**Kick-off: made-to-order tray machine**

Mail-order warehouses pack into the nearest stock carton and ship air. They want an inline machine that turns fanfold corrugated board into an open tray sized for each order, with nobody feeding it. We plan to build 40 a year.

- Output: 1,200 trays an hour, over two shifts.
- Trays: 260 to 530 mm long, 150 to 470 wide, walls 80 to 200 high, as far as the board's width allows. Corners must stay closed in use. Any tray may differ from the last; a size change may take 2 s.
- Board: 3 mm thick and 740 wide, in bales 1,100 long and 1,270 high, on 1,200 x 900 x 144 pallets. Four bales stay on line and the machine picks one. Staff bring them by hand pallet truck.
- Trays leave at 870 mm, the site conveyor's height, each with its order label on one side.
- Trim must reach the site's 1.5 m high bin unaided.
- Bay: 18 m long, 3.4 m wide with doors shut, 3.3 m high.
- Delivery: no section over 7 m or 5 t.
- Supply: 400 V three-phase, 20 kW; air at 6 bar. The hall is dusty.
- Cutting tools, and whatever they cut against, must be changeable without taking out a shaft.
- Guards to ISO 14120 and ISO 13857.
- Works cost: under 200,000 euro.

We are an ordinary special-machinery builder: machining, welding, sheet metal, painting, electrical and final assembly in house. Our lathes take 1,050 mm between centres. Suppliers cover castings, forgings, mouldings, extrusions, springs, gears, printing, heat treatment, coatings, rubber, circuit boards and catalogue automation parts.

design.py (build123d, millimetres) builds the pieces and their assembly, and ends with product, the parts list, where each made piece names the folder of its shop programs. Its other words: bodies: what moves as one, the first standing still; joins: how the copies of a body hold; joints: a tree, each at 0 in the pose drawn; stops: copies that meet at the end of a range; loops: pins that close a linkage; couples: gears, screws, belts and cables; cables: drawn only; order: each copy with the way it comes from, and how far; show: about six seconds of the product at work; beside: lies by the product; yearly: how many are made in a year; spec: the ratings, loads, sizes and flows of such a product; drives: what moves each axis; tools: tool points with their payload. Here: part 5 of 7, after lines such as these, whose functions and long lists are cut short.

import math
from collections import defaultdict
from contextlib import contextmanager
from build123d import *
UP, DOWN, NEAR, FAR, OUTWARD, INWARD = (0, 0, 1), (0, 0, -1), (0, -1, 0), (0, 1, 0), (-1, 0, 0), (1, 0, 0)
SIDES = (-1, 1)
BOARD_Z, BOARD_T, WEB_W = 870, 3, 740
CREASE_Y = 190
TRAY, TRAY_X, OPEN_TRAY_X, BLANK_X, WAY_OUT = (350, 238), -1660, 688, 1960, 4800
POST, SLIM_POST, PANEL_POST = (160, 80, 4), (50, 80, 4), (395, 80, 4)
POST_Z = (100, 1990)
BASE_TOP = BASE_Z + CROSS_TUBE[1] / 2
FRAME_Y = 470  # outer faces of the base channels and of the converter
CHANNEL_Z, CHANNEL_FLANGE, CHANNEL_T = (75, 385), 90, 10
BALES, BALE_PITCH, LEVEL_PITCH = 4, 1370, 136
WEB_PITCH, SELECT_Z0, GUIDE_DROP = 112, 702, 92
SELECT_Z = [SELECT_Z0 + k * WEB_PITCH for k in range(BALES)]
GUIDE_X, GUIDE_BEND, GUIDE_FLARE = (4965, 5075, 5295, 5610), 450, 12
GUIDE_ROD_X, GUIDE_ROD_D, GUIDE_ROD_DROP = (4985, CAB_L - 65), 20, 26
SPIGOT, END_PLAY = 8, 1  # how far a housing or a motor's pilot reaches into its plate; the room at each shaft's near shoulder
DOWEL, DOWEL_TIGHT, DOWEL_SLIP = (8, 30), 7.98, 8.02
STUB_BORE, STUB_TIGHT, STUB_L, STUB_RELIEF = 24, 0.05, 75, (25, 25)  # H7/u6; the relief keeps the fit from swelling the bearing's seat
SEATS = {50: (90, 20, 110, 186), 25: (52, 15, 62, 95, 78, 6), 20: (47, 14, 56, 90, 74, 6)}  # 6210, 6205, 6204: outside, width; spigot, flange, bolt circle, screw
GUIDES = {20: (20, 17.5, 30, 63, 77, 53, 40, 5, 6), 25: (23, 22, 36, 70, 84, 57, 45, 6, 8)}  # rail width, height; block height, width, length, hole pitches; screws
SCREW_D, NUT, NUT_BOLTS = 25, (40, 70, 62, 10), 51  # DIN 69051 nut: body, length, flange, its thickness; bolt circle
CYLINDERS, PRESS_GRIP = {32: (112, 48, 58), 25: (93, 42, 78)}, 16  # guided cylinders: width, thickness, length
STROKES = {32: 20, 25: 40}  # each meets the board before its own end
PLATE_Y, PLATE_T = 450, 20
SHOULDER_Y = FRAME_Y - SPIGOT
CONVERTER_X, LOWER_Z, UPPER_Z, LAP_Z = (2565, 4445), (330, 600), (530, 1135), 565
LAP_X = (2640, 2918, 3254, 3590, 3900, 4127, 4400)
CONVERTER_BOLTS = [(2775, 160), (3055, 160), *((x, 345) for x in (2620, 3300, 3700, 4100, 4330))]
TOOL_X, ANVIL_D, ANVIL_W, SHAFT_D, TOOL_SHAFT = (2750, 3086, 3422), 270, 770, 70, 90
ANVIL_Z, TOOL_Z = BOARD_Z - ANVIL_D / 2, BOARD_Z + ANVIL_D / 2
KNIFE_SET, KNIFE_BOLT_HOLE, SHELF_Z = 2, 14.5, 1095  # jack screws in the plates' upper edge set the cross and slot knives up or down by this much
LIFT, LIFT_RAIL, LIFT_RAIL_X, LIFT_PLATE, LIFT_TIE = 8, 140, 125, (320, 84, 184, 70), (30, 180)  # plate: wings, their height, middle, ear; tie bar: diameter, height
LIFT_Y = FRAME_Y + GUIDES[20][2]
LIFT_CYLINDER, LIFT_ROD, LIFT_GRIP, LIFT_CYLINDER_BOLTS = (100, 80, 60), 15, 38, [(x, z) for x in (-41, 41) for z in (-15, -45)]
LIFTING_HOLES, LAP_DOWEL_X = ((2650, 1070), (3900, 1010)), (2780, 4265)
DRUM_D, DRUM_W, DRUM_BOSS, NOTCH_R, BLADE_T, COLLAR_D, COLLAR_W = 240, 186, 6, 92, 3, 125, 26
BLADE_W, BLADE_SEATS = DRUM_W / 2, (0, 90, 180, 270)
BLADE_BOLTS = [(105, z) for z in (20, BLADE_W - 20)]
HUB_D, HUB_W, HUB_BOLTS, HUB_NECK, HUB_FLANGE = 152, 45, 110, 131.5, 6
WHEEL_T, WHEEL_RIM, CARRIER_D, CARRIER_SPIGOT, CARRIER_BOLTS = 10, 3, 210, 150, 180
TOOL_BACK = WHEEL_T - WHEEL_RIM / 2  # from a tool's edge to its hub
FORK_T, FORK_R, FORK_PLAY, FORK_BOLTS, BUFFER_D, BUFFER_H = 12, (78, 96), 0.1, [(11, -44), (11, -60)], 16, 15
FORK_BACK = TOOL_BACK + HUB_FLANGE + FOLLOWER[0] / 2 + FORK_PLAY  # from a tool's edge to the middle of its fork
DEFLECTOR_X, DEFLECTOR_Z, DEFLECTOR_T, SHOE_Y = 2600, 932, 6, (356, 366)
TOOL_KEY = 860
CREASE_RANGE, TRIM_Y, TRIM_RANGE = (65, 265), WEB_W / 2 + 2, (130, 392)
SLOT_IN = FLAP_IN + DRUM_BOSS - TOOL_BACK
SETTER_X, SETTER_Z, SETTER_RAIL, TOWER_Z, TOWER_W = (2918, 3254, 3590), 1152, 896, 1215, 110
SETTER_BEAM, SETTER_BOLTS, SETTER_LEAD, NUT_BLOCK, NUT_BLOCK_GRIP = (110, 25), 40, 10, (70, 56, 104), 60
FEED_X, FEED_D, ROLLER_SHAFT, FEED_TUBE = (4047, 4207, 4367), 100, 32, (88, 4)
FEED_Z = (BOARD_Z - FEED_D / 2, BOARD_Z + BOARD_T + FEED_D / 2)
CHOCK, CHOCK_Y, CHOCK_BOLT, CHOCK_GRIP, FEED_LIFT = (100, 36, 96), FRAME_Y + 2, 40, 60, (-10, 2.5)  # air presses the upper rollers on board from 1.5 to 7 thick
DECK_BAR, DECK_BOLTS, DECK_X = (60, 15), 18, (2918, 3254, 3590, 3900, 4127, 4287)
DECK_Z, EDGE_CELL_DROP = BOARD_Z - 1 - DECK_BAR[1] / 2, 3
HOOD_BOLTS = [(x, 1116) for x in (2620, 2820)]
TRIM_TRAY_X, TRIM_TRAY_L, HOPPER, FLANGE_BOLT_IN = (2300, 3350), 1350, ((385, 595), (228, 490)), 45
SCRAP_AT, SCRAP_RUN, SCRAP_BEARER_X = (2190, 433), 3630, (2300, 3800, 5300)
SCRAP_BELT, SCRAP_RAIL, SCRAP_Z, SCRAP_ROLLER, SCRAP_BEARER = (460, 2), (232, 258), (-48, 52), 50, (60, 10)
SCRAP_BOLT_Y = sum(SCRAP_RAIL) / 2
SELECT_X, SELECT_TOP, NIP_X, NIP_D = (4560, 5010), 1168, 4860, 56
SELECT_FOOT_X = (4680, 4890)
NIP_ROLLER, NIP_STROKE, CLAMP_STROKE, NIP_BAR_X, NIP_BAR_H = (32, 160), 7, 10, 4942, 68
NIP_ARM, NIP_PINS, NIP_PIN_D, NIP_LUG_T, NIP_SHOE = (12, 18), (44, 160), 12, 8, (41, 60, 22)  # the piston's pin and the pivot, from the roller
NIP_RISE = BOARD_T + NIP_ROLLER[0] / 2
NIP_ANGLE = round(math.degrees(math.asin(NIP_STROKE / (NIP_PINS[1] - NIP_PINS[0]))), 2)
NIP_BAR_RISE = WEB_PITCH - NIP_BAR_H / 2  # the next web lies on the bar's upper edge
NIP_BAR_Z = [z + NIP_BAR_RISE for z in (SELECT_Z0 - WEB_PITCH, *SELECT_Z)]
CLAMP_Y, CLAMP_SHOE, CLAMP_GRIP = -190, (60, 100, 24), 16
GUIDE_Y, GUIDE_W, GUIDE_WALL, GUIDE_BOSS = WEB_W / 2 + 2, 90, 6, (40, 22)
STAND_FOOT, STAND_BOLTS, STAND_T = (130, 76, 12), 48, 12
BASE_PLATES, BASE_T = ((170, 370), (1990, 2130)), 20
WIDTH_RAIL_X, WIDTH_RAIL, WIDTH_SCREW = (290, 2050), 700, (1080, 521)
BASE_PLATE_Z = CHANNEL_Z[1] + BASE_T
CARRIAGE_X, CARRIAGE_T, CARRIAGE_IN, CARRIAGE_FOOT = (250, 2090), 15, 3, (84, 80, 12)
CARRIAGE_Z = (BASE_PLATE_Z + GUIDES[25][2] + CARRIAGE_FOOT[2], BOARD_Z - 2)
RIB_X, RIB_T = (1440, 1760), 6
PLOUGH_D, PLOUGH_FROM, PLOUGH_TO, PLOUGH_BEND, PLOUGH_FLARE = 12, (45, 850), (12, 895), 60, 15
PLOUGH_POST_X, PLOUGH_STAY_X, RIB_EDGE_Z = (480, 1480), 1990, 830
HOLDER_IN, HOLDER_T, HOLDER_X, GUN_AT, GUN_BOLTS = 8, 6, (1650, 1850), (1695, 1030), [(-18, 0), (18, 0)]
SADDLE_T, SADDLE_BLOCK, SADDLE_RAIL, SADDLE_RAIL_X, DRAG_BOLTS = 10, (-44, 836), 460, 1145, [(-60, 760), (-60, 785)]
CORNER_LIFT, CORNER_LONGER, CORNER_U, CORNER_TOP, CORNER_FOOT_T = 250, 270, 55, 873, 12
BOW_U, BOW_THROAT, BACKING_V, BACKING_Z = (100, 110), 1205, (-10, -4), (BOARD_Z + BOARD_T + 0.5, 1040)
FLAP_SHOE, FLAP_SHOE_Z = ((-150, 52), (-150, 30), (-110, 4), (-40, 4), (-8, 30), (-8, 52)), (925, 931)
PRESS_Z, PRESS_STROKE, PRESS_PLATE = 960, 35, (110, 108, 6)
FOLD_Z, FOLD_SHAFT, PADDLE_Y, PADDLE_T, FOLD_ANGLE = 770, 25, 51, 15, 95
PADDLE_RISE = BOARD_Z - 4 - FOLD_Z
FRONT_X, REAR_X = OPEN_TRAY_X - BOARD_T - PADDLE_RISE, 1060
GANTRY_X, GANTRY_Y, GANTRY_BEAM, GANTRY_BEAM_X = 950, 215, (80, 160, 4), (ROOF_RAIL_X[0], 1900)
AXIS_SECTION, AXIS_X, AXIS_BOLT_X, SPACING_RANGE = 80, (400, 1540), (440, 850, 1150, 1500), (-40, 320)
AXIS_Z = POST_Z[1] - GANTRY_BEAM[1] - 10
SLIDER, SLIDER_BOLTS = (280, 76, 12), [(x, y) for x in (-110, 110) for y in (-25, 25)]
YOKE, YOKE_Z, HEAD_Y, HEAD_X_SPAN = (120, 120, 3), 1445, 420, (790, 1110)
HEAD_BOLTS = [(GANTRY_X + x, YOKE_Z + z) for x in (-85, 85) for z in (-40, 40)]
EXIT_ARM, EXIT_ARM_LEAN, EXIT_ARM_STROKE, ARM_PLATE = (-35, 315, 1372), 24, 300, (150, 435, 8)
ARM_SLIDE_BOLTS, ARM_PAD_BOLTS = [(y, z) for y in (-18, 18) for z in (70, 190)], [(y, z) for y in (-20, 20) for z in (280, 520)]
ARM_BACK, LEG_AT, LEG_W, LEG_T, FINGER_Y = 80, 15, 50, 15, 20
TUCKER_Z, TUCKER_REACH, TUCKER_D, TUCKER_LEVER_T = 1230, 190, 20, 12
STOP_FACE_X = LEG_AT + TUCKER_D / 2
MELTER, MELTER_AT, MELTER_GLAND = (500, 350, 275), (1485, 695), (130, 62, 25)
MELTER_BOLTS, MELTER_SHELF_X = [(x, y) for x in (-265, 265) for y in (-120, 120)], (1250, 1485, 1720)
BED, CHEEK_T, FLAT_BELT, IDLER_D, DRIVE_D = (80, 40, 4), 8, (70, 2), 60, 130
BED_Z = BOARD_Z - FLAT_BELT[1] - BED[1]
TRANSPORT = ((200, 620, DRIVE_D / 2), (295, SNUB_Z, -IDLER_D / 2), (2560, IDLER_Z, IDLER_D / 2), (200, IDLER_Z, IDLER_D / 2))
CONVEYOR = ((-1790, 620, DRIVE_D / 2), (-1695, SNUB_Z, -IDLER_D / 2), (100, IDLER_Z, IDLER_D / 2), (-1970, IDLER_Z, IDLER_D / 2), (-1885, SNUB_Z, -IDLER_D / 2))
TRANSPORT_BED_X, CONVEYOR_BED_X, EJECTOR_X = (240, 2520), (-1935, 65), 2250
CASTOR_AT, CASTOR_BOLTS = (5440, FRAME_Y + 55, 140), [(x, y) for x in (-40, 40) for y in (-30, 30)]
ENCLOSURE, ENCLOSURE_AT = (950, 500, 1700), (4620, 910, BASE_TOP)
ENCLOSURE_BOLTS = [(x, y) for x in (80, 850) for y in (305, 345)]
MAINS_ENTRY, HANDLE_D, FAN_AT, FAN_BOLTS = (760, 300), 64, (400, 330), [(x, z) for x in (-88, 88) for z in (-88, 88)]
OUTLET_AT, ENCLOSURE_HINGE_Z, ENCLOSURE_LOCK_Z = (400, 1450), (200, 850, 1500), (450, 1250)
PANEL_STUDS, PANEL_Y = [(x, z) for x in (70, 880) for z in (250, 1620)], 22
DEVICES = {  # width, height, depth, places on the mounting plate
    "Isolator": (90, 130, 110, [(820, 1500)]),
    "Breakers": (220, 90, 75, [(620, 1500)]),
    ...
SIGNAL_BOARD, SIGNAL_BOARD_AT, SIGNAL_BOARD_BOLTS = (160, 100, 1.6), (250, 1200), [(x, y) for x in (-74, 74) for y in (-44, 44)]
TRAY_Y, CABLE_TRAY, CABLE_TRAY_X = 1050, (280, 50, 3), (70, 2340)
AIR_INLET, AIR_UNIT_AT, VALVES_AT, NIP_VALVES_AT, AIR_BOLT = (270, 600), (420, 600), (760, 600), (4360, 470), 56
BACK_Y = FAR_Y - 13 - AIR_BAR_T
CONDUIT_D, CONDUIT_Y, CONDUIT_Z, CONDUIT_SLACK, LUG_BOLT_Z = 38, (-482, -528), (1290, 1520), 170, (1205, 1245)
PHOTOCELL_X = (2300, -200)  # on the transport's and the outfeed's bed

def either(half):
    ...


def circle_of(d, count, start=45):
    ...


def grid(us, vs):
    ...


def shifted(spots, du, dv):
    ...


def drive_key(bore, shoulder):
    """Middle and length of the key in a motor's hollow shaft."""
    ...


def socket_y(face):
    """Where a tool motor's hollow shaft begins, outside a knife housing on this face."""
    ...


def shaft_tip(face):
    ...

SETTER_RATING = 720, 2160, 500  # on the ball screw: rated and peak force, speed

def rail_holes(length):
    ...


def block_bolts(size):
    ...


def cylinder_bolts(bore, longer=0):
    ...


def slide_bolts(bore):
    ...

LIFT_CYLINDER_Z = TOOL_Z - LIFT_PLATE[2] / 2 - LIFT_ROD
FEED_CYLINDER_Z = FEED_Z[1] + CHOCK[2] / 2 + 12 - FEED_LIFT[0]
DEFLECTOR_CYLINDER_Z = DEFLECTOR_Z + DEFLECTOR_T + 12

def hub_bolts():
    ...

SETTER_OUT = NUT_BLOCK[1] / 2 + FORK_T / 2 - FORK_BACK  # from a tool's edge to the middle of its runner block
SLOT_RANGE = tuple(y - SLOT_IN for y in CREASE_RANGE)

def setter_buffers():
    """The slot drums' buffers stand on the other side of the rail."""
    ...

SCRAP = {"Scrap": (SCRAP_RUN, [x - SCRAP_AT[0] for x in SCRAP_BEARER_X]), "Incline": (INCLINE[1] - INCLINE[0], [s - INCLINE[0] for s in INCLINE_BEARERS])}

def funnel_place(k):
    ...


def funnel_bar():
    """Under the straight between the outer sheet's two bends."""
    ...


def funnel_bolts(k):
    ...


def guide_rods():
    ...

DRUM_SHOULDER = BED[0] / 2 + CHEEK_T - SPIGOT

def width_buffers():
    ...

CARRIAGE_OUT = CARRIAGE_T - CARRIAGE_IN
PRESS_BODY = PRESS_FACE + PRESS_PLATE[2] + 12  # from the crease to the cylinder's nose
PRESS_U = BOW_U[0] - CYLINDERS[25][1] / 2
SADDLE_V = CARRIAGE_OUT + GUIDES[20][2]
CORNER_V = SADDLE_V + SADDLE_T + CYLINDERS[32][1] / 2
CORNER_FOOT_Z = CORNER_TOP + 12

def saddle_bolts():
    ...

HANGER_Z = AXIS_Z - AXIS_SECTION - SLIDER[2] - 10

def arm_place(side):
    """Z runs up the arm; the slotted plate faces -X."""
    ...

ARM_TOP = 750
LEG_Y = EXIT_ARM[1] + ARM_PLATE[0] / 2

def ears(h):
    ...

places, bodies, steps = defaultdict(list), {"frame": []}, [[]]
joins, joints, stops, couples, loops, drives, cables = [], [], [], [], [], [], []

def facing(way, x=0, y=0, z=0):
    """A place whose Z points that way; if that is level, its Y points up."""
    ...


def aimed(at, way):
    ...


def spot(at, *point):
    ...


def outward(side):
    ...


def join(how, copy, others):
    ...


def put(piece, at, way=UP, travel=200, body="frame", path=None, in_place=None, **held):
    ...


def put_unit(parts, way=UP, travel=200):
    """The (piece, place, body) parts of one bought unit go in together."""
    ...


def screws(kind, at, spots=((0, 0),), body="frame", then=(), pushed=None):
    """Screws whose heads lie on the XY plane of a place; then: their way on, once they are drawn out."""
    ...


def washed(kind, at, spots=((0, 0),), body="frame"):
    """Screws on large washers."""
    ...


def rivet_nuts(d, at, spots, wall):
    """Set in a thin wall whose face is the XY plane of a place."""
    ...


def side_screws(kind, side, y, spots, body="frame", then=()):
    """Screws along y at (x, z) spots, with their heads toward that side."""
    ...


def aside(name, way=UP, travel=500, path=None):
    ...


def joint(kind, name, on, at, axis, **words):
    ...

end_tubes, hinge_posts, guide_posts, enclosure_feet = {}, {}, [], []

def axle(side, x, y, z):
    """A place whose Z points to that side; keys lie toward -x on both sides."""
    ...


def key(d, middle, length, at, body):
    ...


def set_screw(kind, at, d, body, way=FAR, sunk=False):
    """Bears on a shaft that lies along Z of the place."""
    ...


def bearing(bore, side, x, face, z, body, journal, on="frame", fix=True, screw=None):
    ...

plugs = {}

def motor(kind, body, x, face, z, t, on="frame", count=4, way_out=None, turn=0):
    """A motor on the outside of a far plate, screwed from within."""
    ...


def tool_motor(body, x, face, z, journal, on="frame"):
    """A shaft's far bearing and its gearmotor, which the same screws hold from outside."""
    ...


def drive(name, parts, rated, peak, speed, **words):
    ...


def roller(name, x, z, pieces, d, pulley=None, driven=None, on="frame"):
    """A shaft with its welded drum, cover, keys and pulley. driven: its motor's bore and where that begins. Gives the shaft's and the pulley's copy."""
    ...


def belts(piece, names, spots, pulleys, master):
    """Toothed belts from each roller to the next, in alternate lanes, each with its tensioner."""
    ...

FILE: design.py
def blades(at, seats, body):
    """seats: the two blades for each seat that is used, by its angle."""
    for turn, pieces in seats.items():
        seat = at * Rot(Z=turn) * Pos(Z=DRUM_BOSS)
        for k, piece in enumerate(pieces):
            put(piece, seat * Pos(Z=k * BLADE_W), aimed(seat, FAR), 30, body)
        screws("Button screw M6x16", seat * facing(FAR, y=BLADE_T), [(-r, k * BLADE_W + z) for k in range(2) for r, z in BLADE_BOLTS], body)


def cross_drums(at, body):
    """One turn makes a blank: knife, rule, an empty seat, rule. The rules end in knives, which finish the slots of walls that are higher than a slot drum is wide."""
    first = -2 * DRUM_W - DRUM_BOSS
    for k in range(4):
        seat = at * Pos(Z=first + k * DRUM_W)
        rules = ["Cross knife" if 2 * k + j in (0, 7) else "Crease rule" for j in range(2)]
        put("Tool drum", seat, FAR, 980 - k * DRUM_W, body)
        blades(seat, dict(zip(BLADE_SEATS, (rules, ["Cross knife"] * 2, rules))), body)
    for side, z in zip(SIDES, (first, first + 4 * DRUM_W)):
        collar = at * Pos(Z=z + side * COLLAR_W / 2)
        put("Drum collar", collar, outward(side), 170, body)
        set_screw("Set screw M8x12", collar, TOOL_SHAFT, body)


def sliding_head(name, on, side, x, y, piece, carriage, setter_x, travel):
    """A tool on a bronze hub that its fork slides along the keyed shaft."""
    at, fork_y = axle(side, x, y - TOOL_BACK, TOOL_Z), side * (y - FORK_BACK)
    with aside(name, outward(side), 620):
        if piece == "Tool drum":
            put(piece, at, body=name)
            blades(at, dict.fromkeys(BLADE_SEATS[::2], ["Cross knife"] * 2), name)
        else:
            put("Tool carrier", at, body=name)
            for turn in (0, 180):
                put(piece, at * Rot(Z=turn), outward(side), 10, name)
            screws("Button screw M6x10", at * Pos(Z=WHEEL_T), circle_of(CARRIER_BOLTS, 6, 30), name)
        put("Sliding hub", at, outward(-side), 20, name)
        screws("Screw M8x55", at * facing(DOWN, z=-HUB_W), hub_bolts(), name)
        with aside(f"{name} fork", UP, 120):
            put("Tool fork", Pos(setter_x, fork_y, SETTER_Z) * Rot(Z=180 * (x < setter_x)), body=carriage)
            for way in SIDES:
                put("Cam follower", facing((-way, 0, 0), x + way * FORK_R[0], fork_y, TOOL_Z), (-way, 0, 0), 20, carriage)
    joint("slide", name, on, (x, side * y, TOOL_Z), outward(side), range=[v - y for v in travel])
    loops.append({"between": [carriage, name], "at": [x, fork_y, TOOL_Z], "axis": list(FAR), "type": "slot", "along": list(UP)})


def screw_pair(name, screw, bar, nuts, x, y, z, travel, **words):
    """Two carriages on one screw with a right and a left hand thread; the near one carries the axis' name."""
    joint("hinge", screw, "frame", (x, 0, z), FAR)
    for side, body in zip(SIDES, (name, f"far {name}")):
        joint("slide", body, "frame", (x, side * y, z), outward(side), range=[v - y for v in travel], **(words if side < 0 else {}))
    couples.append({"follows": screw, "drive": name, "ratio": 360 / SETTER_LEAD, "between": [bar, nuts[0]], "unit": True})
    couples.append({"follows": f"far {name}", "drive": screw, "ratio": SETTER_LEAD / 360, "between": [nuts[1], bar], "unit": True})


def guided_cylinder(kind, at, body, out=0, way=UP, on="frame"):
    """at: the cylinder's nose, with its mounting face toward -Y; out: how far the piston stands out."""
    parts = put_unit([(f"{kind} cylinder", at, on), (f"{kind} piston", at * Pos(Z=-out), body)], way, 30)
    cylinder_screws(kind, at, on)
    return parts


def cylinder_screws(kind, at, on="frame"):
    if kind == "Press":
        screws("Screw M6x25", at * facing(FAR, y=PRESS_GRIP - CYLINDERS[25][1] / 2), cylinder_bolts(25), on, [[26 * v for v in aimed(at, FAR)]])
    else:
        screws("Screw M6x60", at * facing(FAR, y=CYLINDERS[32][1] / 2), cylinder_bolts(32, CORNER_LONGER * (kind == "Corner")), on)


def deflector(side):
    name = f"{'far' if side > 0 else 'near'} deflector"
    at = Pos(DEFLECTOR_X, side * (PLATE_Y - CYLINDERS[25][1] / 2), DEFLECTOR_CYLINDER_Z) * Rot(Z=90 + 90 * side)
    drive(name, guided_cylinder("Press", at, name, way=outward(-side)), 240, 290, 300)
    with aside(name, DOWN, 30):
        arm = put("Deflector arm", at * Pos(Z=-12 - DEFLECTOR_T) * Rot(Z=180), body=name)
        put("Deflector shoe", Pos(DEFLECTOR_X, side * sum(SHOE_Y) / 2, DEFLECTOR_Z), DOWN, 30, name, weld=arm)
    screws("Button screw M6x16", at * facing(DOWN, z=-12 - DEFLECTOR_T), slide_bolts(25), name)
    joint("slide", name, "frame", spot(at, 0, 0, 0), DOWN, range=[0, STROKES[25]])


def tool_lift():
    """Lifts the crease wheels and trim knives clear of the board, while their setters move them."""
    name, x, cylinders = "tool lift", TOOL_X[2], []
    for side in SIDES:
        rails = [axle(side, x + dx, FRAME_Y, TOOL_Z) for dx in either(LIFT_RAIL_X)]
        for at in rails:
            put("Lift rail", at, outward(side), 20)
            screws("Screw M5x20", at * Pos(Z=GUIDES[20][1] - 7.5), rail_holes(LIFT_RAIL))
            put("Setter block", at, UP, 120, name)
        nose = Pos(x, side * (FRAME_Y + LIFT_CYLINDER[1] / 2), LIFT_CYLINDER_Z) * Rot(Z=90 - 90 * side)
        with aside(f"{name}, {'far' if side > 0 else 'near'} plate", outward(side), 100):
            put("Lift plate", Pos(x, side * (LIFT_Y + PLATE_T / 2), TOOL_Z), body=name)
            cylinders.append(put_unit([("Lift cylinder", nose, "frame"), ("Lift piston", nose, name)], DOWN, 20))
        for at in rails:
            screws("Button screw M6x30", at * Pos(Z=GUIDES[20][2] + PLATE_T), block_bolts(20), name)
        side_screws("Screw M8x55", side, side * (FRAME_Y + LIFT_GRIP), shifted(LIFT_CYLINDER_BOLTS, x, LIFT_CYLINDER_Z))
    put("Lift tie", axle(1, x, 0, TOOL_Z + LIFT_TIE[1]), UP, 100, name)
    for side in SIDES:
        screws("Screw M10x40", axle(side, x, LIFT_Y + PLATE_T, TOOL_Z + LIFT_TIE[1]), body=name)
    joint("slide", name, "frame", (x, 0, TOOL_Z), UP, range=[0, LIFT])
    drive(name, cylinders[0], 1600, 1870, 100)


def feed_chocks(name, x, bar, encoder):
    """Air presses an upper feed roller down at both ends; the roller takes its far chock along."""
    face = CHOCK_Y + CHOCK[1]
    for side, body in zip(SIDES, (f"{name} chock", f"{name} far chock")):
        nose = Pos(x, side * (FRAME_Y + CYLINDERS[32][1] / 2), FEED_CYLINDER_Z) * Rot(Z=90 - 90 * side)
        with aside(body, outward(side), 100):
            parts = put_unit([("Nip cylinder", nose, "frame"), ("Nip piston", nose * Pos(Z=FEED_LIFT[0]), body)])
            put("Feed chock", Pos(x, side * (face - CHOCK[1] / 2), FEED_Z[1]) * Rot(Z=90 - 90 * side), DOWN, 30, body)
            screws("Screw M6x70", nose * facing(DOWN, z=FEED_LIFT[0] - 12 - CHOCK_GRIP), grid(either(CHOCK_BOLT), [0]), body)
        cylinder_screws("Nip", nose)
        bearing(25, side, x, face, FEED_Z[1], name, bar, body, fix=not (encoder and side > 0))
        joint("slide", body, "frame", (x, side * face, FEED_Z[1]), DOWN, range=list(FEED_LIFT))
        if side < 0:
            drive(body, parts, 400, 480, 100)
    loops.append({"between": [body, name], "at": [x, face, FEED_Z[1]], "axis": list(FAR)})
    if encoder:
        put("Encoder magnet", axle(1, x, face - SPIGOT + SEATS[25][1] + 1, FEED_Z[1]), FAR, 20, name, glue=bar)
        at = axle(1, x, face + SEATS[25][1] - 1, FEED_Z[1])
        put("Length encoder", at, FAR, 30, body)
        screws("Button screw M6x30", at * Pos(Z=3), circle_of(SEATS[25][4], 4), body)


def photocell(at):
    put("Photocell", at, aimed(at, UP), 20)
    screws("Screw M4x12", at * Pos(Z=5), grid(either(12), [0]), then=[[8 * v for v in aimed(at, UP)]])


def scrap_conveyor(which, at, then=()):
    name, (run, bearers) = f"{which.lower()} conveyor", SCRAP[which]
    frame, head, tail, belt = put_unit([(f"{which} frame", at, "frame"), ("Scrap roller", at * Pos(X=run), name), ("Scrap roller", at, f"{name} tail"), (f"{which} belt", at, "frame")],
                                       aimed(at, INWARD), run + 100)
    screws("Screw M8x20", at * facing(DOWN, z=SCRAP_Z[0] - SCRAP_BEARER[1]), grid(bearers, either(SCRAP_BOLT_Y)), then=then)
    joint("hinge", name, "frame", spot(at, run, 0, 0), FAR)
    joint("hinge", f"{name} tail", "frame", spot(at, 0, 0, 0), FAR)
    couples.append({"follows": f"{name} tail", "drive": name, "between": [tail, head], "belt": belt})
    drive(name, [frame, head], 2.5, 6, 1000)
    plugs[name] = spot(at, bearers[-1] if which == "Scrap" else 150, SCRAP_RAIL[1], 0)


def setter(name, x, y, travel, toward, stop_spots, head, **words):
    """The beam, guide and ball screw that place a pair of tools."""
    screw, carriages = f"{name} screw", dict(zip(SIDES, (name, f"far {name}")))
    under, middle = Pos(x, 0, TOWER_Z) * Rot(Y=180), y + SETTER_OUT
    face = middle - NUT_BLOCK[1] / 2
    with aside(f"{name} unit", UP, 250):
        put("Setter beam", Pos(x, 0, TOWER_Z))
        put("Setter rail", under, DOWN, 40)
        screws("Screw M5x20", under * Pos(Z=GUIDES[20][1] - 7.5), rail_holes(SETTER_RAIL))
        for side, body in carriages.items():
            put("Setter block", under * Pos(Y=side * middle), outward(side), 400, body)
        for xy in stop_spots:
            put("Buffer", under * Pos(*xy), DOWN, 40)
        with aside(screw, DOWN, 100):
            bar, *nuts = put_unit([("Setter screw", axle(1, x, 0, SETTER_Z), screw), *(("Setter nut", axle(side, x, face, SETTER_Z), body) for side, body in carriages.items())])
            for side, body in carriages.items():
                put("Nut block", Pos(x, side * face, SETTER_Z) * Rot(Z=90 - 90 * side), outward(side), 400, body)
                screws("Screw M6x20", axle(-side, x, NUT[3] - face, SETTER_Z), circle_of(NUT_BOLTS, 4), body)
            key(20, *drive_key(20, SHOULDER_Y), axle(1, x, 0, SETTER_Z), screw)
        for side, body in carriages.items():
            screws("Screw M6x70", facing(DOWN, x, side * middle, TOWER_Z - GUIDES[20][2] - NUT_BLOCK_GRIP), block_bolts(20), body, [[0, 0, -40]])
    screws("Screw M8x35", Pos(x, 0, TOWER_Z + SETTER_BEAM[1]), grid(either(SETTER_BOLTS), either(PLATE_Y + PLATE_T / 2)))
    for side, body in carriages.items():
        side_screws("Screw M6x25", -side, side * (face - FORK_T), [(x + toward * dx, SETTER_Z + dz) for dx, dz in FORK_BOLTS], body, [[60 * toward, 0, 0], [0, 0, 300]])
    screw_pair(name, screw, bar, nuts, x, y, SETTER_Z, travel, **words)
    bearing(20, -1, x, FRAME_Y, SETTER_Z, screw, bar)
    run_in = {copy: [0, -60, 0] for body in (carriages[1], head) for copy in bodies[body]}
    parts = motor("Setter", screw, x, FRAME_Y, SETTER_Z, PLATE_T, count=3, way_out=lambda u, v: ([[-90 if u > 1 else 90, 0, 0], [0, 0, 300]], run_in))
    drive(name, parts, *SETTER_RATING)

def converter():
    tools, anvils = ("cross cut", "slot cut", "length cut"), ("first anvil", "anvil", "third anvil")
    lower, upper = ("first feed", "feed", "third feed"), ("first upper feed", "second upper feed", "third upper feed")
    mid, shafts, bars = PLATE_Y + PLATE_T / 2, {}, {}
    deck_bolts = [(x + dx, DECK_Z) for x in DECK_X for dx in either(DECK_BOLTS)]
    scrap_conveyor("Scrap", Pos(SCRAP_AT[0], 0, SCRAP_AT[1]))
    with aside("hopper", path=[[0, 0, 400], [200, 0, 0], [0, 0, 1700]]):
        trays = [put("Trim tray", Pos(X=sum(TRIM_TRAY_X) / 2) * Rot(Z=turn)) for turn in (0, 180)]
        put("Trim baffle", Pos(X=(sum(TRIM_TRAY_X) - TRIM_TRAY_L) / 2 - 1), OUTWARD, 30, weld=trays)
    screws("Screw M10x30", Pos(Z=CHANNEL_Z[1] + 2), grid(TRIM_TRAY_X, either(FRAME_Y - FLANGE_BOLT_IN)))
    with aside("converter", path=[[-25, 0, 0], [0, 0, 2100]]):
        put("Far upper plate", Pos(Y=mid))
        drive("feed", motor("Feed", "feed", FEED_X[1], FRAME_Y, FEED_Z[0], PLATE_T), 42, 120, 2500)
        deflector(1)
        for x in DECK_X:
            with aside(f"deck bar at {x}", NEAR, 50):
                bar = put("Deck bar", Pos(x, 0, DECK_Z))
                for side in SIDES:
                    put("Dowel 8x30", axle(side, x, PLATE_Y - DOWEL[1] / 2, DECK_Z), outward(side), 20, press=bar)
        photocell(facing(OUTWARD, DECK_X[3] - DECK_BAR[0] / 2, 0, DECK_Z - EDGE_CELL_DROP))  # finds the web's leading edge
        side_screws("Screw M8x35", 1, FRAME_Y, deck_bolts)
        for names, xs, z, pieces, d, socket, pulley, belt in (
                (anvils, TOOL_X, ANVIL_Z, ("Anvil shaft", "Anvil shaft", "Anvil tube", "Anvil disc", "Anvil cover"), SHAFT_D, (35, socket_y(FRAME_Y)), "Anvil pulley", "Anvil belt"),
                (lower, FEED_X, FEED_Z[0], ("Lower feed shaft", "Driven feed shaft", "Feed tube", "Feed disc", "Feed cover"), ROLLER_SHAFT, (25, SHOULDER_Y), "Roller pulley", "Feed belt")):
            built = [roller(name, x, z, (pieces[k == 1], *pieces[2:]), d, pulley, socket * (k == 1)) for k, (name, x) in enumerate(zip(names, xs))]
            belts(belt, names, grid(xs, [z]), [wheel for _, wheel in built], 1)
            shafts.update({name: (bar, 50 if names == anvils else 25, x, z, k != 1) for k, (name, x, (bar, _)) in enumerate(zip(names, xs, built))})
        for name, x in zip(upper, FEED_X):
            bars[name] = roller(name, x, FEED_Z[1], ("Upper feed shaft", "Feed tube", "Feed disc", "Feed cover"), ROLLER_SHAFT, on=f"{name} chock")[0]
        mounts = (("Tool shaft", FRAME_Y, "frame"),) * 2 + (("Length shaft", LIFT_Y + PLATE_T, "tool lift"),)
        for name, x, (piece, face, on) in zip(tools, TOOL_X, mounts):
            at = axle(1, x, 0, TOOL_Z)
            with aside(name, NEAR, 1200):
                bars[name] = put(piece, at, body=name)
                key(TOOL_SHAFT, 0, TOOL_KEY, at, name)
                if name == "cross cut":
                    cross_drums(at, name)
                for side, word in zip(SIDES, ("near", "far")):
                    slot, crease, trim = (("far " * (side > 0) + f"{axis} width", at) for axis, at in zip(("slot", "crease", "trim"), SETTER_X))
                    if name == "slot cut":
                        sliding_head(f"{word} slot drum", name, side, x, CREASE_Y - SLOT_IN, "Tool drum", *slot, SLOT_RANGE)
                    elif name == "length cut":
                        sliding_head(f"{word} crease wheel", name, side, x, CREASE_Y, "Crease wheel", *crease, CREASE_RANGE)
                        sliding_head(f"{word} trim knife", name, side, x, TRIM_Y, "Trim knife", *trim, TRIM_RANGE)
                if piece == "Length shaft":
                    put("Drive stub", at * Pos(Z=shaft_tip(face)), FAR, STUB_L + 10, name, press=bars[name])
                key(35, *drive_key(35, socket_y(face)), at, name)
            joint("hinge", name, on, (x, 0, TOOL_Z), FAR)
        with aside("near plate", NEAR, 100):
            put("Near upper plate", Pos(Y=-mid))
            deflector(-1)
        side_screws("Screw M8x35", -1, -FRAME_Y, deck_bolts)
        for name, (bar, bore, x, z, both) in shafts.items():
            for side in SIDES[:1 + both]:
                bearing(bore, side, x, FRAME_Y, z, name, bar)
        tool_motor("anvil", TOOL_X[1], FRAME_Y, ANVIL_Z, shafts["anvil"][0])
        for name, x in zip(upper, FEED_X):
            feed_chocks(name, x, bars[name], name == upper[0])
        tool_lift()
        for name, x, (_, face, on) in zip(tools, TOOL_X, mounts):
            bearing(50, -1, x, face, TOOL_Z, name, bars[name], on)
            tool_motor(name, x, face, TOOL_Z, bars[name], on)
        for x, y in grid(TOOL_X[:2], either(mid)):
            with aside(f"jack screw at {x}, {y:g}", UP, 52):
                screws("Screw M10x50", Pos(x, y, TOOL_Z + SEATS[50][2] / 2 + 50))
                put("Thin nut M10", Pos(x, y, SHELF_Z), DOWN, 40)
        lifted = {"tool lift": LIFT}
        setter("trim width", SETTER_X[2], TRIM_Y, TRIM_RANGE, -1, setter_buffers()[2], "far trim knife", after=lifted | {"crease width": CREASE_RANGE[0] - CREASE_Y})
        setter("crease width", SETTER_X[1], CREASE_Y, CREASE_RANGE, 1, setter_buffers()[1], "far crease wheel", after=lifted)
        setter("slot width", SETTER_X[0], CREASE_Y - SLOT_IN, SLOT_RANGE, 1, setter_buffers()[0], "far slot drum")
        for side in SIDES:
            plate = put("Lower plate", Pos(Y=side * (FRAME_Y + PLATE_T / 2)), outward(side), path=[[0, side * 2, 0], [0, 0, -300]])
            side_screws("Screw M10x40", side, side * (FRAME_Y + PLATE_T), grid(LAP_X, [LAP_Z]))
            for x in LAP_DOWEL_X:
                put("Dowel 8x30", axle(side, x, FRAME_Y + PLATE_T - DOWEL[1], LAP_Z), outward(side), 35, press=plate)
        with aside("hood", UP, 200):
            sheet = put("Hood", Pos())
            for side in SIDES:
                put("Hood cheek", Pos(Y=side * (FRAME_Y + 1.5)), outward(side), weld=sheet)
        for side in SIDES:
            side_screws("Button screw M6x16", side, side * (FRAME_Y + 3), HOOD_BOLTS)
    for side in SIDES:
        side_screws("Screw M10x30", side, side * (FRAME_Y + PLATE_T), CONVERTER_BOLTS)


def on_feet(piece, at, side, xs):
    """A plate welded to feet that stand on a channel's flange."""
    feet = [put("Stand foot", Pos(x, side * (FRAME_Y - FLANGE_BOLT_IN), CHANNEL_Z[1]) * Rot(Z=90 - 90 * side)) for x in xs]
    put(piece, at, weld=feet)


def foot_screws(side, xs):
    screws("Screw M10x30", Pos(0, side * (FRAME_Y - FLANGE_BOLT_IN), CHANNEL_Z[1] + STAND_FOOT[2]), [(x + dx, 0) for x in xs for dx in either(STAND_BOLTS)])


def guide_rod(piece, x, z, half):
    put(piece, axle(1, x, 0, z), NEAR, 2 * half + 10)
    for side in SIDES:
        washed("Screw M8x20", axle(side, x, half, z))


def cylinder_bar(z):
    return put("Cylinder bar", Pos(NIP_BAR_X + DECK_BAR[1] / 2, 0, z) * Rot(Y=90), NEAR, 50)


def nip(k, z):
    """A web's nip and its clamp are piped against each other: the web is either driven or held."""
    name, clamp, lever, closed = f"nip {k + 1}", f"clamp {k + 1}", f"nip {k + 1} lever", k == BALES - 1
    t, length = CYLINDERS[32][1:]
    body, half = Pos(NIP_BAR_X - t / 2, 0, z + NIP_BAR_RISE - length / 2) * Rot(Z=90), NIP_ROLLER[1] / 2
    slide, pivot = body * Pos(Z=-NIP_STROKE * closed), Pos(NIP_X + NIP_PINS[1], 0, z + NIP_RISE)
    arm = pivot * Rot(Y=NIP_ANGLE * (not closed))
    wheel, pin, hinge = (arm * facing(FAR, x - NIP_PINS[1]) for x in (0, *NIP_PINS))
    with aside(name, NEAR, 950):
        bar = cylinder_bar(z + NIP_BAR_RISE)
        for side in SIDES:
            put("Nip lug", pivot * Pos(Y=side * (half - NIP_LUG_T / 2 - 0.3)), INWARD, 30, weld=bar)
        parts = put_unit([("Nip cylinder", body, "frame"), ("Nip piston", slide, name)], OUTWARD, 30)
        shoe = Pos(NIP_BAR_X - t / 2, CLAMP_Y, z + BOARD_T + CLAMP_SHOE[2] + CLAMP_STROKE * closed)
        clamp_parts = put_unit([("Nip cylinder", Pos(Y=CLAMP_Y) * body, "frame"), ("Nip piston", shoe * Pos(Z=12) * Rot(Z=90), clamp)], OUTWARD, 30)
        screws("Screw M6x60", facing(OUTWARD, NIP_BAR_X - t, 0, z + NIP_BAR_RISE), [(dy - y, 0) for y in (0, CLAMP_Y) for dy in either(20)])
        for piece, at, moving in (("Clamp shoe", shoe, clamp), ("Nip shoe", slide * Pos(Z=-12) * Rot(Z=-90), name)):
            put(piece, at, DOWN, 30, moving)
            screws("Screw M6x25", at * facing(DOWN, z=-CLAMP_GRIP), grid([0], either(20)), moving)
        photocell(facing(OUTWARD, NIP_BAR_X, 120, z + NIP_BAR_RISE) * Rot(Z=90))
        for at in (pin, hinge):
            put("Nip pin", at, FAR, 170, lever)
        put_unit([("Pressure axle", wheel, lever), ("Pressure shell", wheel, f"{name} roller")], OUTWARD, 40)
        for side in SIDES:
            put("Nip arm", arm * Pos(Y=side * (half + NIP_ARM[0] / 2)), outward(side), 20, lever)
            screws("Screw M6x25", arm * facing(outward(side), y=side * (half + NIP_ARM[0])), [(side * (NIP_PINS[1] - x), 0) for x in (0, *NIP_PINS)], lever)
    joint("slide", name, "frame", spot(slide, 0, 0, 0), DOWN, range=[-NIP_STROKE, 0] if closed else [0, NIP_STROKE])
    joint("hinge", lever, "frame", spot(pivot, 0, 0, 0), FAR, range=[0, NIP_ANGLE] if closed else [-NIP_ANGLE, 0])
    joint("hinge", f"{name} roller", lever, spot(wheel, 0, 0, 0), FAR)
    joint("slide", clamp, "frame", spot(shoe, 0, 0, 0), DOWN, range=[0, CLAMP_STROKE] if closed else [-CLAMP_STROKE, 0])
    loops.append({"between": [name, lever], "at": spot(pin, 0, 0, 0), "axis": list(FAR), "type": "slot", "along": list(INWARD)})
    drive(name, parts, 400, 480, 100)
    drive(clamp, clamp_parts, 400, 480, 100)


def selector():
    names, mid = ("select", "second select", "third select", "fourth select"), PLATE_Y + PLATE_T / 2
    spots = grid([NIP_X], [z - NIP_D / 2 for z in SELECT_Z])
    bar_bolts = grid([NIP_BAR_X + DECK_BAR[1] / 2], [z + dz for z in NIP_BAR_Z for dz in either(DECK_BOLTS)]) + funnel_bolts(0) + funnel_bolts(1)
    bosses = []
    for (k, z), side in grid(enumerate(SELECT_Z), SIDES):
        with aside(f"edge guide {2 * k + 1 + (side > 0)}", path=[[-250, 0, 0], [0, 0, 1700]]):
            wall = put("Guide wall", Pos(GUIDE_X[0], side * (GUIDE_Y + GUIDE_WALL / 2), z))
            for strip in ("Lower guide strip", "Upper guide strip"):
                put(strip, Pos(GUIDE_X[0], side * (GUIDE_Y - GUIDE_W / 2), z), outward(-side), 30, weld=wall)
            for x, dz in guide_rods():
                bosses.append(facing(outward(side), GUIDE_X[0] + x, side * (GUIDE_Y + GUIDE_WALL), z + dz) * Rot(Z=90 * side))
                put("Guide boss", bosses[-1], outward(side), 30, weld=wall)
    for z in SELECT_Z:
        guide_rod("Rear guide rod", GUIDE_ROD_X[1], z + GUIDE_DROP - GUIDE_ROD_DROP, FRAME_Y + SLIM_POST[1])
    with aside("selector", UP, 1800):
        on_feet("Select plate", Pos(Y=mid), 1, SELECT_FOOT_X)
        drive("select", motor("Belt", "select", NIP_X, FRAME_Y, spots[0][1], PLATE_T), 11, 33, 3600)
        built = [roller(name, *at, ("Select shaft" if k else "Driven select shaft", None, None, "Select cover"), ROLLER_SHAFT, "Roller pulley", (20, SHOULDER_Y) * (k == 0))
                 for k, (name, at) in enumerate(zip(names, spots))]
        belts("Select belt", names, spots, [wheel for _, wheel in built], 0)
        cylinder_bar(NIP_BAR_Z[0])
        for k, z in enumerate(SELECT_Z):
            nip(k, z)
        for k, word in enumerate(("lower", "upper")):
            at = funnel_place(k)
            with aside(f"{word} funnel", NEAR, 950):
                sheets = [put("Lower funnel", at, aimed(at, UP), 30, weld=put("Deck bar", at * funnel_bar())), put("Upper funnel", at, aimed(at, UP), 30)]
                for side in SIDES:
                    put("Funnel cheek", at * Pos(Y=side * (ANVIL_W / 2 + 1.5)), aimed(at, outward(side)), 30, weld=sheets)
        with aside("near select plate", NEAR, 100):
            on_feet("Select plate", Pos(Y=-mid), -1, SELECT_FOOT_X)
        for side in SIDES:
            side_screws("Screw M8x35", side, side * FRAME_Y, bar_bolts)
        for k, (name, (x, z), (bar, _)) in enumerate(zip(names, spots, built)):
            for side in SIDES[:1 + (k > 0)]:
                bearing(20, side, x, FRAME_Y, z, name, bar)
    for side in SIDES:
        foot_screws(side, SELECT_FOOT_X)
    for z in SELECT_Z:
        guide_rod("Front guide rod", GUIDE_ROD_X[0], z - GUIDE_ROD_DROP, FRAME_Y)
    for boss in bosses:
        set_screw("Set screw M8x12", boss * Pos(Z=GUIDE_BOSS[1] / 2), GUIDE_ROD_D, "frame")
    for side, word in zip(SIDES, ("near", "far")):
        x, y, z = CASTOR_AT
        put_unit([("Castor fork", Pos(x, side * y, z), "frame"), ("Castor wheel", axle(1, x, side * y, z - 78), f"{word} castor")], outward(side))
        screws("Screw M8x20", facing(DOWN, x, side * y, z - 6), CASTOR_BOLTS)
        joint("hinge", f"{word} castor", "frame", (x, side * y, z - 78), FAR)


def conveyor(name, wheels, belt, cell_x):
    """The drum, idlers and belt between a bed's cheeks,"""
    face, (x, z, _) = BED[0] / 2 + CHEEK_T, wheels[0]
    at, shells = axle(1, x, 0, z), []
    parts = motor("Belt", name, x, face, z, CHEEK_T)
    drum = put("Drive drum", at, DOWN, 150, name)
    with aside(f"{name} shaft", NEAR, 150):
        bar = put("Drum shaft", at, body=name)
        key(FOLD_SHAFT, 0, 32, at, name)
        key(20, *drive_key(20, DRUM_SHOULDER), at, name)
    set_screw("Set screw M8x12", at, FOLD_SHAFT, name, NEAR, True)
    bearing(20, -1, x, face, z, name, bar, screw="Screw M6x20")
    joint("hinge", name, "frame", (x, 0, z), NEAR)
    drive(name, parts, 11, 33, 3600)
    for k, (x, z, r) in enumerate(wheels[1:], 1):
        way = UP if r > 0 else (1 if x > wheels[0][0] else -1, 0, 0)
        shells.append(put_unit([("Idler axle", axle(1, x, 0, z), "frame"), ("Idler shell", axle(1, x, 0, z), f"{name} idler {k}")], way, 100)[1])
        for side in SIDES:
            if r < 0:
                washed("Screw M6x25", axle(side, x, face, z))
            else:
                screws("Screw M6x20", axle(side, x, face, z))
        joint("hinge", f"{name} idler {k}", "frame", (x, 0, z), NEAR)
    belt = put(belt, Pos(), in_place="wound")  # laid round its wheels open, and spliced there
    for k, (shell, (_, _, r)) in enumerate(zip(shells, wheels[1:]), 1):
        couples.append({"follows": f"{name} idler {k}", "drive": name, "between": [shell, drum], "belt": belt, **({"crossed": True} if r < 0 else {})})
    photocell(facing(FAR, cell_x, BED[0] / 2, BED_Z + BED[1] / 2))


def cheeks(piece, welded_to, x=0):
    for side in SIDES:
        put(piece, Pos(x, side * (BED[0] + CHEEK_T) / 2), UP, 500, weld=welded_to)


def outfeed_bed(bearers):
    with aside("conveyor bed", path=[[0, 0, 330], [-2200, 0, 0]]):
        bar = put("Conveyor bed", Pos(CONVEYOR_BED_X[0], 0, BED_Z + BED[1] / 2), weld=bearers)
        cheeks("Drive cheek", bar)
        cheeks("Nose cheek", bar)


def outfeed_conveyor():
    conveyor("outfeed", CONVEYOR, "Conveyor belt", PHOTOCELL_X[1])


def gantry_beams(roof):
    for side in SIDES:
        beam = put("Gantry beam", Pos(GANTRY_BEAM_X[0], side * GANTRY_Y, POST_Z[1] - GANTRY_BEAM[1] / 2), DOWN, weld=roof[:2])
        for x in AXIS_BOLT_X:
            put("Axis pad", Pos(x, side * GANTRY_Y, AXIS_Z), DOWN, weld=beam)
        if side < 0:
            put("Conduit bracket", Pos(X=HEAD_X_SPAN[0] - 3), NEAR, weld=beam)
        bracket = put("Arm bracket", Pos(Y=side * EXIT_ARM[1]), DOWN, weld=roof[0])
        put("Arm pad", arm_place(side) * Pos(X=ARM_BACK + 5), aimed(arm_place(side), OUTWARD), weld=bracket)


# Each end of the tray: its crease, and the way from there into the tray
ENDS = {"front": (OPEN_TRAY_X, 1), "rear": (REAR_X - BOARD_T - PADDLE_RISE, -1)}
CORNERS = [f"{word} {end}" for word in ("near", "far") for end in ENDS]


def corner_place(side, end, u, v, z=0):
    x, way = ENDS[end]
    return Pos(x + way * u, side * (CREASE_Y + v), z)


def corner_press(side, end, on):
    """A backing blade comes down inside the tray's corner, and a press outside squeezes the glued lap on it while the paddles still hold the end wall."""
    corner, way = f"{'far' if side > 0 else 'near'} {end}", ENDS[end][1]
    lift, press, at = f"{corner} lift", f"{corner} press", lambda u, v, z=0: corner_place(side, end, u, v, z)
    along, level = Rot(Z=90 - 90 * way), Plane((0, 0, 0), x_dir=(way, 0, 0), z_dir=(0, 0, way * side)).location
    with aside(f"{corner} corner", outward(side), 200):
        saddle = put("Saddle", at(0, SADDLE_V + SADDLE_T / 2) * along, body=on)
        put("Flap shoe", at(0, 0, sum(FLAP_SHOE_Z) / 2) * level, UP, 30, on, weld=saddle)
        nose = at(CORNER_U, CORNER_V, CORNER_TOP) * Rot(Z=90 - 90 * side) * Rot(Y=180)
        drive(lift, guided_cylinder("Corner", nose, lift, CORNER_LIFT, outward(side), on), 400, 480, 700)
        with aside(f"{corner} bow", UP, 30):
            foot = put("Corner foot", at(0, 0, CORNER_LIFT + CORNER_FOOT_Z + CORNER_FOOT_T / 2) * level, body=lift)
            bow = put("Corner bow", at(sum(BOW_U) / 2, 0, CORNER_LIFT) * Rot(Z=90 - 90 * side), UP, 30, lift, weld=foot)
            put("Backing blade", at(0, sum(BACKING_V) / 2, CORNER_LIFT) * along, outward(side), 20, lift, weld=bow)
        screws("Screw M6x20", at(CORNER_U, CORNER_V, CORNER_LIFT + CORNER_FOOT_Z + CORNER_FOOT_T), grid(either(20), [0]), lift)
        head = at(PRESS_U, PRESS_BODY, CORNER_LIFT + PRESS_Z) * Plane((0, 0, 0), x_dir=(0, 0, -way * side), z_dir=outward(side)).location
        with aside(press, (-way, 0, 0), 120):
            parts = put_unit([("Press cylinder", head, lift), ("Press piston", head, press)])
            put("Press plate", head * Pos(Z=-12 - PRESS_PLATE[2]), outward(-side), 30, press)
            screws("Button screw M6x12", head * facing(DOWN, z=-8.5 - PRESS_PLATE[2]), slide_bolts(25), press)
        cylinder_screws("Press", head, lift)
    screws("Screw M6x20", at(SADDLE_BLOCK[0], SADDLE_V + SADDLE_T, SADDLE_BLOCK[1]) * facing(outward(side)), saddle_bolts(), on)
    joint("slide", lift, on, spot(nose, 0, 0, 0), DOWN, range=[0, CORNER_LIFT])
    joint("slide", press, lift, spot(head, 0, 0, 0), outward(-side), range=[0, STROKES[25]])
    drive(press, parts, 250, 295, 300)


def side_carriage(side, body):
    """The welded frame that raises one side wall and glues it, with its two corner presses."""
    word = "far" if side > 0 else "near"
    crease, saddle = lambda x, z=0: Pos(x, side * CREASE_Y, z) * Rot(Z=90 - 90 * side), f"{word} rear saddle"
    mid, seat = side * (CREASE_Y - CARRIAGE_IN + CARRIAGE_T / 2), lambda end: corner_place(side, end, SADDLE_BLOCK[0], CARRIAGE_OUT, SADDLE_BLOCK[1])
    rise = Vector(0, side * (PLOUGH_TO[0] - PLOUGH_FROM[0]), PLOUGH_TO[1] - PLOUGH_FROM[1])
    with aside(f"{word} carriage", outward(side), path=[[0, side * 600, 0]]):
        plate = put("Carriage plate", Pos(Y=mid), body=body)
        for x in WIDTH_RAIL_X:
            put("Carriage foot", Pos(x, mid, CARRIAGE_Z[0] - CARRIAGE_FOOT[2]), DOWN, 30, body, weld=plate)
        posts = [put(piece, crease(x), outward(side), 60, body, weld=plate) for piece, x in (*grid(["Plough post"], PLOUGH_POST_X), ("Plough stay", PLOUGH_STAY_X))]
        put("Plough rod", Plane((0, side * (CREASE_Y + PLOUGH_FROM[0]), PLOUGH_FROM[1]), x_dir=INWARD, z_dir=Vector(INWARD).cross(rise)).location, UP, 60, body, weld=posts)
        ribs = [put("Cage rib", crease(x), outward(side), 330, body, weld=plate) for x in RIB_X]
        put("Cage skin", crease(sum(RIB_X) / 2), (0, side * 0.7071, 0.7071), 200, body, weld=ribs)
        put("Blank holder", Pos(Y=side * (CREASE_Y - HOLDER_IN - HOLDER_T / 2)), outward(-side), 60, body, weld=ribs)
        put("Saddle spacer", seat("front") * Rot(Z=90 - 90 * side), outward(side), 60, body, weld=plate)
        gun = facing(outward(-side), GUN_AT[0], side * (CREASE_Y - HOLDER_IN - HOLDER_T), GUN_AT[1])
        put("Glue gun", gun, outward(-side), 30, body)
        screws("Screw M5x20", gun * Pos(Z=11), GUN_BOLTS, body, [[30 * v for v in aimed(gun, UP)]])
        lying = facing(outward(side)) * Rot(Z=90)
        rail = Pos(SADDLE_RAIL_X, side * (CREASE_Y + CARRIAGE_OUT), SADDLE_BLOCK[1]) * lying
        put("Saddle rail", rail, outward(side), 30, body)
        screws("Screw M5x20", rail * Pos(Z=GUIDES[20][1] - 7.5), rail_holes(SADDLE_RAIL), body)
        put("Setter block", seat("rear") * lying, path=[[-140, 0, 0], [0, side * 60, 0]], body=saddle)
        corner_press(side, "front", body)
        corner_press(side, "rear", saddle)
    for x in WIDTH_RAIL_X:
        screws("Screw M8x25", Pos(x, mid, CARRIAGE_Z[0]), block_bolts(25), body)
    screws("Screw M6x25", axle(-side, WIDTH_SCREW[0], CARRIAGE_IN + NUT[3] - CREASE_Y, WIDTH_SCREW[1]), circle_of(NUT_BOLTS, 4), body, [[0, 0, -200]])
    joint("slide", saddle, body, spot(seat("rear"), 0, 0, 0), INWARD, range=list(SPACING_RANGE))


def drag_fork(side):
    saddle, v = f"{'far' if side > 0 else 'near'} rear saddle", SADDLE_V + SADDLE_T
    put("Drag fork", corner_place(side, "rear", 0, v + 6) * Rot(Z=180), path=[[0, side * 20, 0], [0, 0, 60]], body=saddle)
    side_screws("Screw M6x20", side, side * (CREASE_Y + v + 12), [(ENDS["rear"][0] - u, z) for u, z in DRAG_BOLTS], saddle)
    loops.append({"between": [saddle, "rear folder"], "at": [REAR_X, side * (CREASE_Y + v + 6), FOLD_Z], "axis": list(UP), "type": "slot", "along": list(FAR)})


def stands(piece, x, z, body, bar, kind):
    for side in SIDES:
        with aside(f"{body}, {'far' if side > 0 else 'near'} stand", path=[[0, 120, 0], [0, 0, 1900]] if side > 0 else [[0, -400, 0]]):
            on_feet(piece, Pos(x, side * (FRAME_Y - STAND_T / 2)), side, [x])
            if side > 0:
                parts = motor(kind, body, x, FRAME_Y, z, STAND_T)
        foot_screws(side, [x])
    bearing(20, -1, x, FRAME_Y, z, body, bar)
    return parts


def paddle_shaft(name, on, piece, x, way, shoulder):
    """Two paddles on a keyed shaft; way is the direction along x in which they reach."""
    at = facing(outward(-way), x, 0, FOLD_Z)
    for y in either(PADDLE_Y):
        put("Paddle", at * Pos(Z=y), UP, 300, name)
    keyed = axle(1, x, 0, FOLD_Z) * Rot(Z=90 + 90 * way)
    with aside(f"{name} shaft", NEAR, 1100):
        bar = put(piece, keyed, body=name)
        key(FOLD_SHAFT, 0, 125, keyed, name)
        key(20, *drive_key(20, shoulder), keyed, name)
    for y in either(PADDLE_Y):
        set_screw("Set screw M8x12", at * Pos(Z=y), FOLD_SHAFT, name, NEAR)
    joint("hinge", name, on, (x, 0, FOLD_Z), outward(-way), range=[0, FOLD_ANGLE])
    return bar


def folder():
    carriages, mid = dict(zip(SIDES, ("folder width", "far folder width"))), CREASE_Y - CARRIAGE_IN + CARRIAGE_T / 2
    x, y = MELTER_AT
    with aside("melter", path=[[0, 0, 10], [-150, 0, 0], [0, 0, 1900]]):
        put("Melter shelf", Pos(x, y, CHANNEL_Z[1]))
        put("Melter", Pos(x, y, CHANNEL_Z[1] + 8))
        screws("Screw M8x20", Pos(x, y, CHANNEL_Z[1] + 13), MELTER_BOLTS)
    screws("Screw M10x30", Pos(Z=CHANNEL_Z[1] + 8), grid(MELTER_SHELF_X, [FRAME_Y - FLANGE_BOLT_IN]))
    with aside("side folder", path=[[0, 0, 30], [0, -40, 0], [-2600, 0, 0]]):
        bases = [put(piece, Pos(x0, 0, CHANNEL_Z[1])) for piece, (x0, _) in zip(("Head base plate", "Tail base plate"), BASE_PLATES)]
        bar = put("Transport bed", Pos(TRANSPORT_BED_X[0], 0, BED_Z + BED[1] / 2))
        for side, x in zip(SIDES, TRANSPORT_BED_X):
            put("Bed cap", Pos(x + side * 1.5, 0, BED_Z + BED[1] / 2), weld=bar)
        cheeks("Head cheek", [bases[0], bar])
        cheeks("Tail cheek", [bases[1], bar])
        cheeks("Nose cheek", bar, TRANSPORT[2][0] - CONVEYOR[2][0])
        conveyor("transport", TRANSPORT, "Transport belt", PHOTOCELL_X[0])
        nozzle = facing(NEAR, EJECTOR_X, -BED[0] / 2, BED_Z + BED[1] / 2)
        put("Ejector", nozzle, NEAR, 30)
        screws("Screw M4x12", nozzle * Pos(Z=6), grid(either(22), [0]))
        for x in WIDTH_RAIL_X:
            rail = Pos(x, 0, BASE_PLATE_Z)
            put("Width rail", rail, NEAR, 900)
            screws("Screw M6x25", rail * Pos(Z=GUIDES[25][1] - 8.5), rail_holes(WIDTH_RAIL), then=[[0, 0, 20], [WIDTH_SCREW[0] - x, 0, 0], [0, -900, 0]])
            for side, body in carriages.items():
                put("Width block", rail * Pos(Y=side * mid), outward(side), 400, body)
            for xy in width_buffers():
                put("Buffer", rail * Pos(*xy), UP, 40)
        x, z = WIDTH_SCREW
        bar, *nuts = put_unit([("Setter screw", axle(1, x, 0, z), "width screw"), *(("Setter nut", axle(side, x, CREASE_Y - CARRIAGE_IN, z), body) for side, body in carriages.items())], NEAR, 1200)
        for side, body in carriages.items():
            side_carriage(side, body)
        key(20, *drive_key(20, SHOULDER_Y), axle(1, x, 0, z), "width screw")
    screws("Screw M10x30", Pos(Z=BASE_PLATE_Z), grid([x for x0, x1 in BASE_PLATES for x in (x0 + 30, x1 - 30)], either(FRAME_Y - FLANGE_BOLT_IN)))
    screw_pair("folder width", "width screw", bar, nuts, x, CREASE_Y, z, CREASE_RANGE)
    drive("folder width", stands("Screw stand", x, z, "width screw", bar, "Setter"), *SETTER_RATING)
    bar = paddle_shaft("front folder", "frame", "Front shaft", FRONT_X, -1, SHOULDER_Y)
    drive("front folder", stands("Folder stand", FRONT_X, FOLD_Z, "front folder", bar, "Fold"), 23, 60, 900)
    gantry()


def gantry():
    name, face = "folder spacing", HEAD_Y + PLATE_T
    joint("slide", name, "frame", (GANTRY_X, -GANTRY_Y, AXIS_Z - AXIS_SECTION), INWARD, range=list(SPACING_RANGE))
    bar = paddle_shaft("rear folder", name, "Rear shaft", REAR_X, 1, face - SPIGOT)
    for side, kind in zip(SIDES, ("Belt", "Guide")):
        drag_fork(side)
        parts = put_unit([(f"{kind} axis", Pos(0, side * GANTRY_Y, AXIS_Z), "frame"), ("Axis slider", Pos(GANTRY_X, side * GANTRY_Y, AXIS_Z - AXIS_SECTION), name)], DOWN, 100)
        screws("Screw M8x20", facing(DOWN, 0, side * GANTRY_Y, AXIS_Z - 10), grid(AXIS_BOLT_X, either(52)))
        if side < 0:
            drive(name, parts, 480, 1400, 1500)
    with aside("yoke", path=[[0, 0, -15], [100, 0, 0], [0, -1300, 0]]):
        yoke = put("Yoke", Pos(GANTRY_X, 0, YOKE_Z), body=name)
        for side in SIDES:
            hanger = put("Hanger", Pos(GANTRY_X, side * GANTRY_Y), outward(side), 250, name, weld=yoke)
            put("Hanger pad", Pos(GANTRY_X, side * GANTRY_Y, HANGER_Z), UP, 30, name, weld=hanger)
            put("Yoke flange", Pos(GANTRY_X, side * (HEAD_Y - 6), YOKE_Z), outward(side), 30, name, weld=yoke)
    for side in SIDES:
        screws("Screw M8x20", facing(DOWN, GANTRY_X, side * GANTRY_Y, HANGER_Z), SLIDER_BOLTS, name)
        put("Head plate", Pos(Y=side * (HEAD_Y + PLATE_T / 2)), outward(side), 100, name)
        side_screws("Screw M10x30", side, side * face, HEAD_BOLTS, name)
    lug = facing(OUTWARD, HEAD_X_SPAN[0] - 6, -HEAD_Y - PLATE_T / 2)
    put("Conduit lug", Pos(X=HEAD_X_SPAN[0] - 3), OUTWARD, 30, name)
    screws("Screw M6x20", lug, grid([0], LUG_BOLT_Z), name)
    bearing(20, -1, REAR_X, face, FOLD_Z, "rear folder", bar, name)
    drive("rear folder", motor("Fold", "rear folder", REAR_X, face, FOLD_Z, PLATE_T, name, turn=180, way_out=lambda u, v: [[[-200 if u > 1 else 200, 0, 0], [0, 0, 1600]]]), 23, 60, 900)

def exit_arms():
    for side, word in zip(SIDES, ("Near", "Far")):
        at, name = arm_place(side), f"{word.lower()} arm"
        front = aimed(at, OUTWARD)
        parts = put_unit([(f"{word} arm axis", at, "frame"), ("Arm slider", at, name), ("Arm motor", at * Pos(55, side * 83, ARM_TOP), "frame"),
                          ("Arm cap", at * Pos(55, side * 45, ARM_TOP + 38), "frame")], front)
        screws("Screw M6x20", at * facing(INWARD, ARM_BACK + 10), ARM_PAD_BOLTS)
        joint("slide", name, "frame", spot(at, 0, 0, 0), aimed(at, UP), range=[0, EXIT_ARM_STROKE])
        drive(name, parts[:2], 360, 1080, 1000, brake=True)
        with aside(name, front):
            plate = put("Slotted plate", at, body=name)
            leg = put(f"{word} leg", Pos(Y=side * (LEG_Y + LEG_T / 2)), outward(side), 30, name, weld=plate)
            put("Stop finger", Pos(STOP_FACE_X - LEG_T / 2, side * (LEG_Y + FINGER_Y) / 2, BOARD_Z + 37), outward(-side), 30, name, weld=leg)
            if side > 0:
                parts = motor("Fold", "tucker", LEG_AT, LEG_Y + LEG_T, TUCKER_Z, LEG_T, name, turn=180)
                hub = axle(1, LEG_AT, LEG_Y + LEG_T - SPIGOT, TUCKER_Z)
                with aside("tucker", NEAR, 60):
                    bar = put("Tucker shaft", hub * Rot(Z=180), body="tucker", glue=parts[1])
                    lever = put("Tucker lever", hub * Pos(Z=-22), NEAR, 30, "tucker", weld=bar)
                    put("Tucker rod", hub * Pos(0, -TUCKER_REACH, -22), NEAR, 30, "tucker", weld=lever)
                    key(20, *drive_key(20, 0), hub * Rot(Z=180), "tucker")
                joint("hinge", "tucker", name, (LEG_AT, LEG_Y, TUCKER_Z), FAR, range=[0, 90])
                drive("tucker", parts, 23, 60, 900)
        screws("Button screw M6x16", at * facing(OUTWARD), ARM_SLIDE_BOLTS, name)


def enclosure_bearers(channel, sill, cross):
    for x, _ in ENCLOSURE_BOLTS[::2]:
        enclosure_feet.append(put("Enclosure bearer", Pos(ENCLOSURE_AT[0] + x, FRAME_Y, BASE_TOP - 30), weld=[channel, sill]))
    trays = [put("Cable tray", facing(INWARD, x, TRAY_Y, BASE_TOP), weld=bars) for x, bars in zip(CABLE_TRAY_X, (cross[:2], cross[2]))]
    join("weld", *trays)


def electrics():
    corner = Pos(*ENCLOSURE_AT)
    on_plate = lambda x, z: corner * facing(FAR, x, PANEL_Y + 3, z)
    for k, bearer in enumerate(enclosure_feet):
        rivet_nuts(8, corner, ENCLOSURE_BOLTS[2 * k:2 * k + 2], bearer)
    put("Enclosure", corner, FAR, 700)
    screws("Screw M8x20", corner * Pos(Z=2), ENCLOSURE_BOLTS, then=[[0, 0, 40], [0, 300, 0]])
    put("Mains gland", corner * facing(DOWN, *MAINS_ENTRY), DOWN, 60)
    put("Gland nut", corner * Pos(*MAINS_ENTRY, 2), path=[[0, 0, 60], [0, 300, 0]])
    with aside("mounting plate", FAR, 700):
        put("Mounting plate", corner * Pos(Y=PANEL_Y))
        for name, (_, h, _, spots) in DEVICES.items():
            for x, z in spots:
                put(name, on_plate(x, z), FAR, 300)
                screws("Button screw M5x10", on_plate(x, z) * Pos(Z=3), ears(h))
        pcb = on_plate(*SIGNAL_BOARD_AT)
        for xy in SIGNAL_BOARD_BOLTS:
            put("Board spacer", pcb * Pos(*xy), FAR, 20)
        put("Signal board", pcb * Pos(Z=10), FAR, 20)
        screws("Screw M3x6", pcb * Pos(Z=10 + SIGNAL_BOARD[2]), SIGNAL_BOARD_BOLTS)
    x, y, z = ENCLOSURE_AT
    side_screws("Screw M8x20", 1, y + PANEL_Y + 3, shifted(PANEL_STUDS, x, z))
    with aside("enclosure door", FAR, 200):
        put("Enclosure door", corner * Pos(Y=ENCLOSURE[1]))
        for piece, (dx, dz) in (("Filter fan", FAN_AT), ("Outlet filter", OUTLET_AT)):
            put(piece, corner * facing(NEAR, dx, ENCLOSURE[1], dz), NEAR, 30)
            side_screws("Button screw M5x10", 1, y + ENCLOSURE[1] + 3, shifted(FAN_BOLTS, x + dx, z + dz))
    dx, dz = DEVICES["Isolator"][3][0]
    put("Isolator handle", corner * facing(FAR, dx, ENCLOSURE[1] + 3, dz), FAR, 20)
    for piece, (x, z), way, y in (("Air unit", AIR_UNIT_AT, NEAR, BACK_Y), ("Valve bank", VALVES_AT, NEAR, BACK_Y), ("Valve bank", NIP_VALVES_AT, FAR, FRAME_Y + PLATE_T)):
        put(piece, facing(way, x, y, z), way, 100)
        screws("Button screw M6x12", facing(way, x, y, z) * Pos(Z=4), grid(either(AIR_BOLT), [0]))


# Cables and hoses

POWER, SIGNAL, AIR, HOT, EARTH = "#d9731e rubber", "#77777a rubber", "#7c9cc4 plastic", "#55528a rubber", "#8fb030 plastic"


def through(d, corners, body="frame"):
    """Points along straight runs, with a bend of 3.5 diameters at each corner."""
    points = [Vector(p) for p in corners]
    ways = [(b - a).normalized() for a, b in zip(points, points[1:])]
    marks = [(points[0], ways[0])]
    for at, before, after in zip(points[1:], ways, ways[1:]):
        back = 3.5 * d * math.tan(math.radians(before.get_angle(after)) / 2)
        marks += [(at - before * back, before), (at + after * back, after)]
    return [[body, [round(v, 1) for v in at], [round(v, 3) for v in way]] for at, way in (*marks, (points[-1], ways[-1]))]
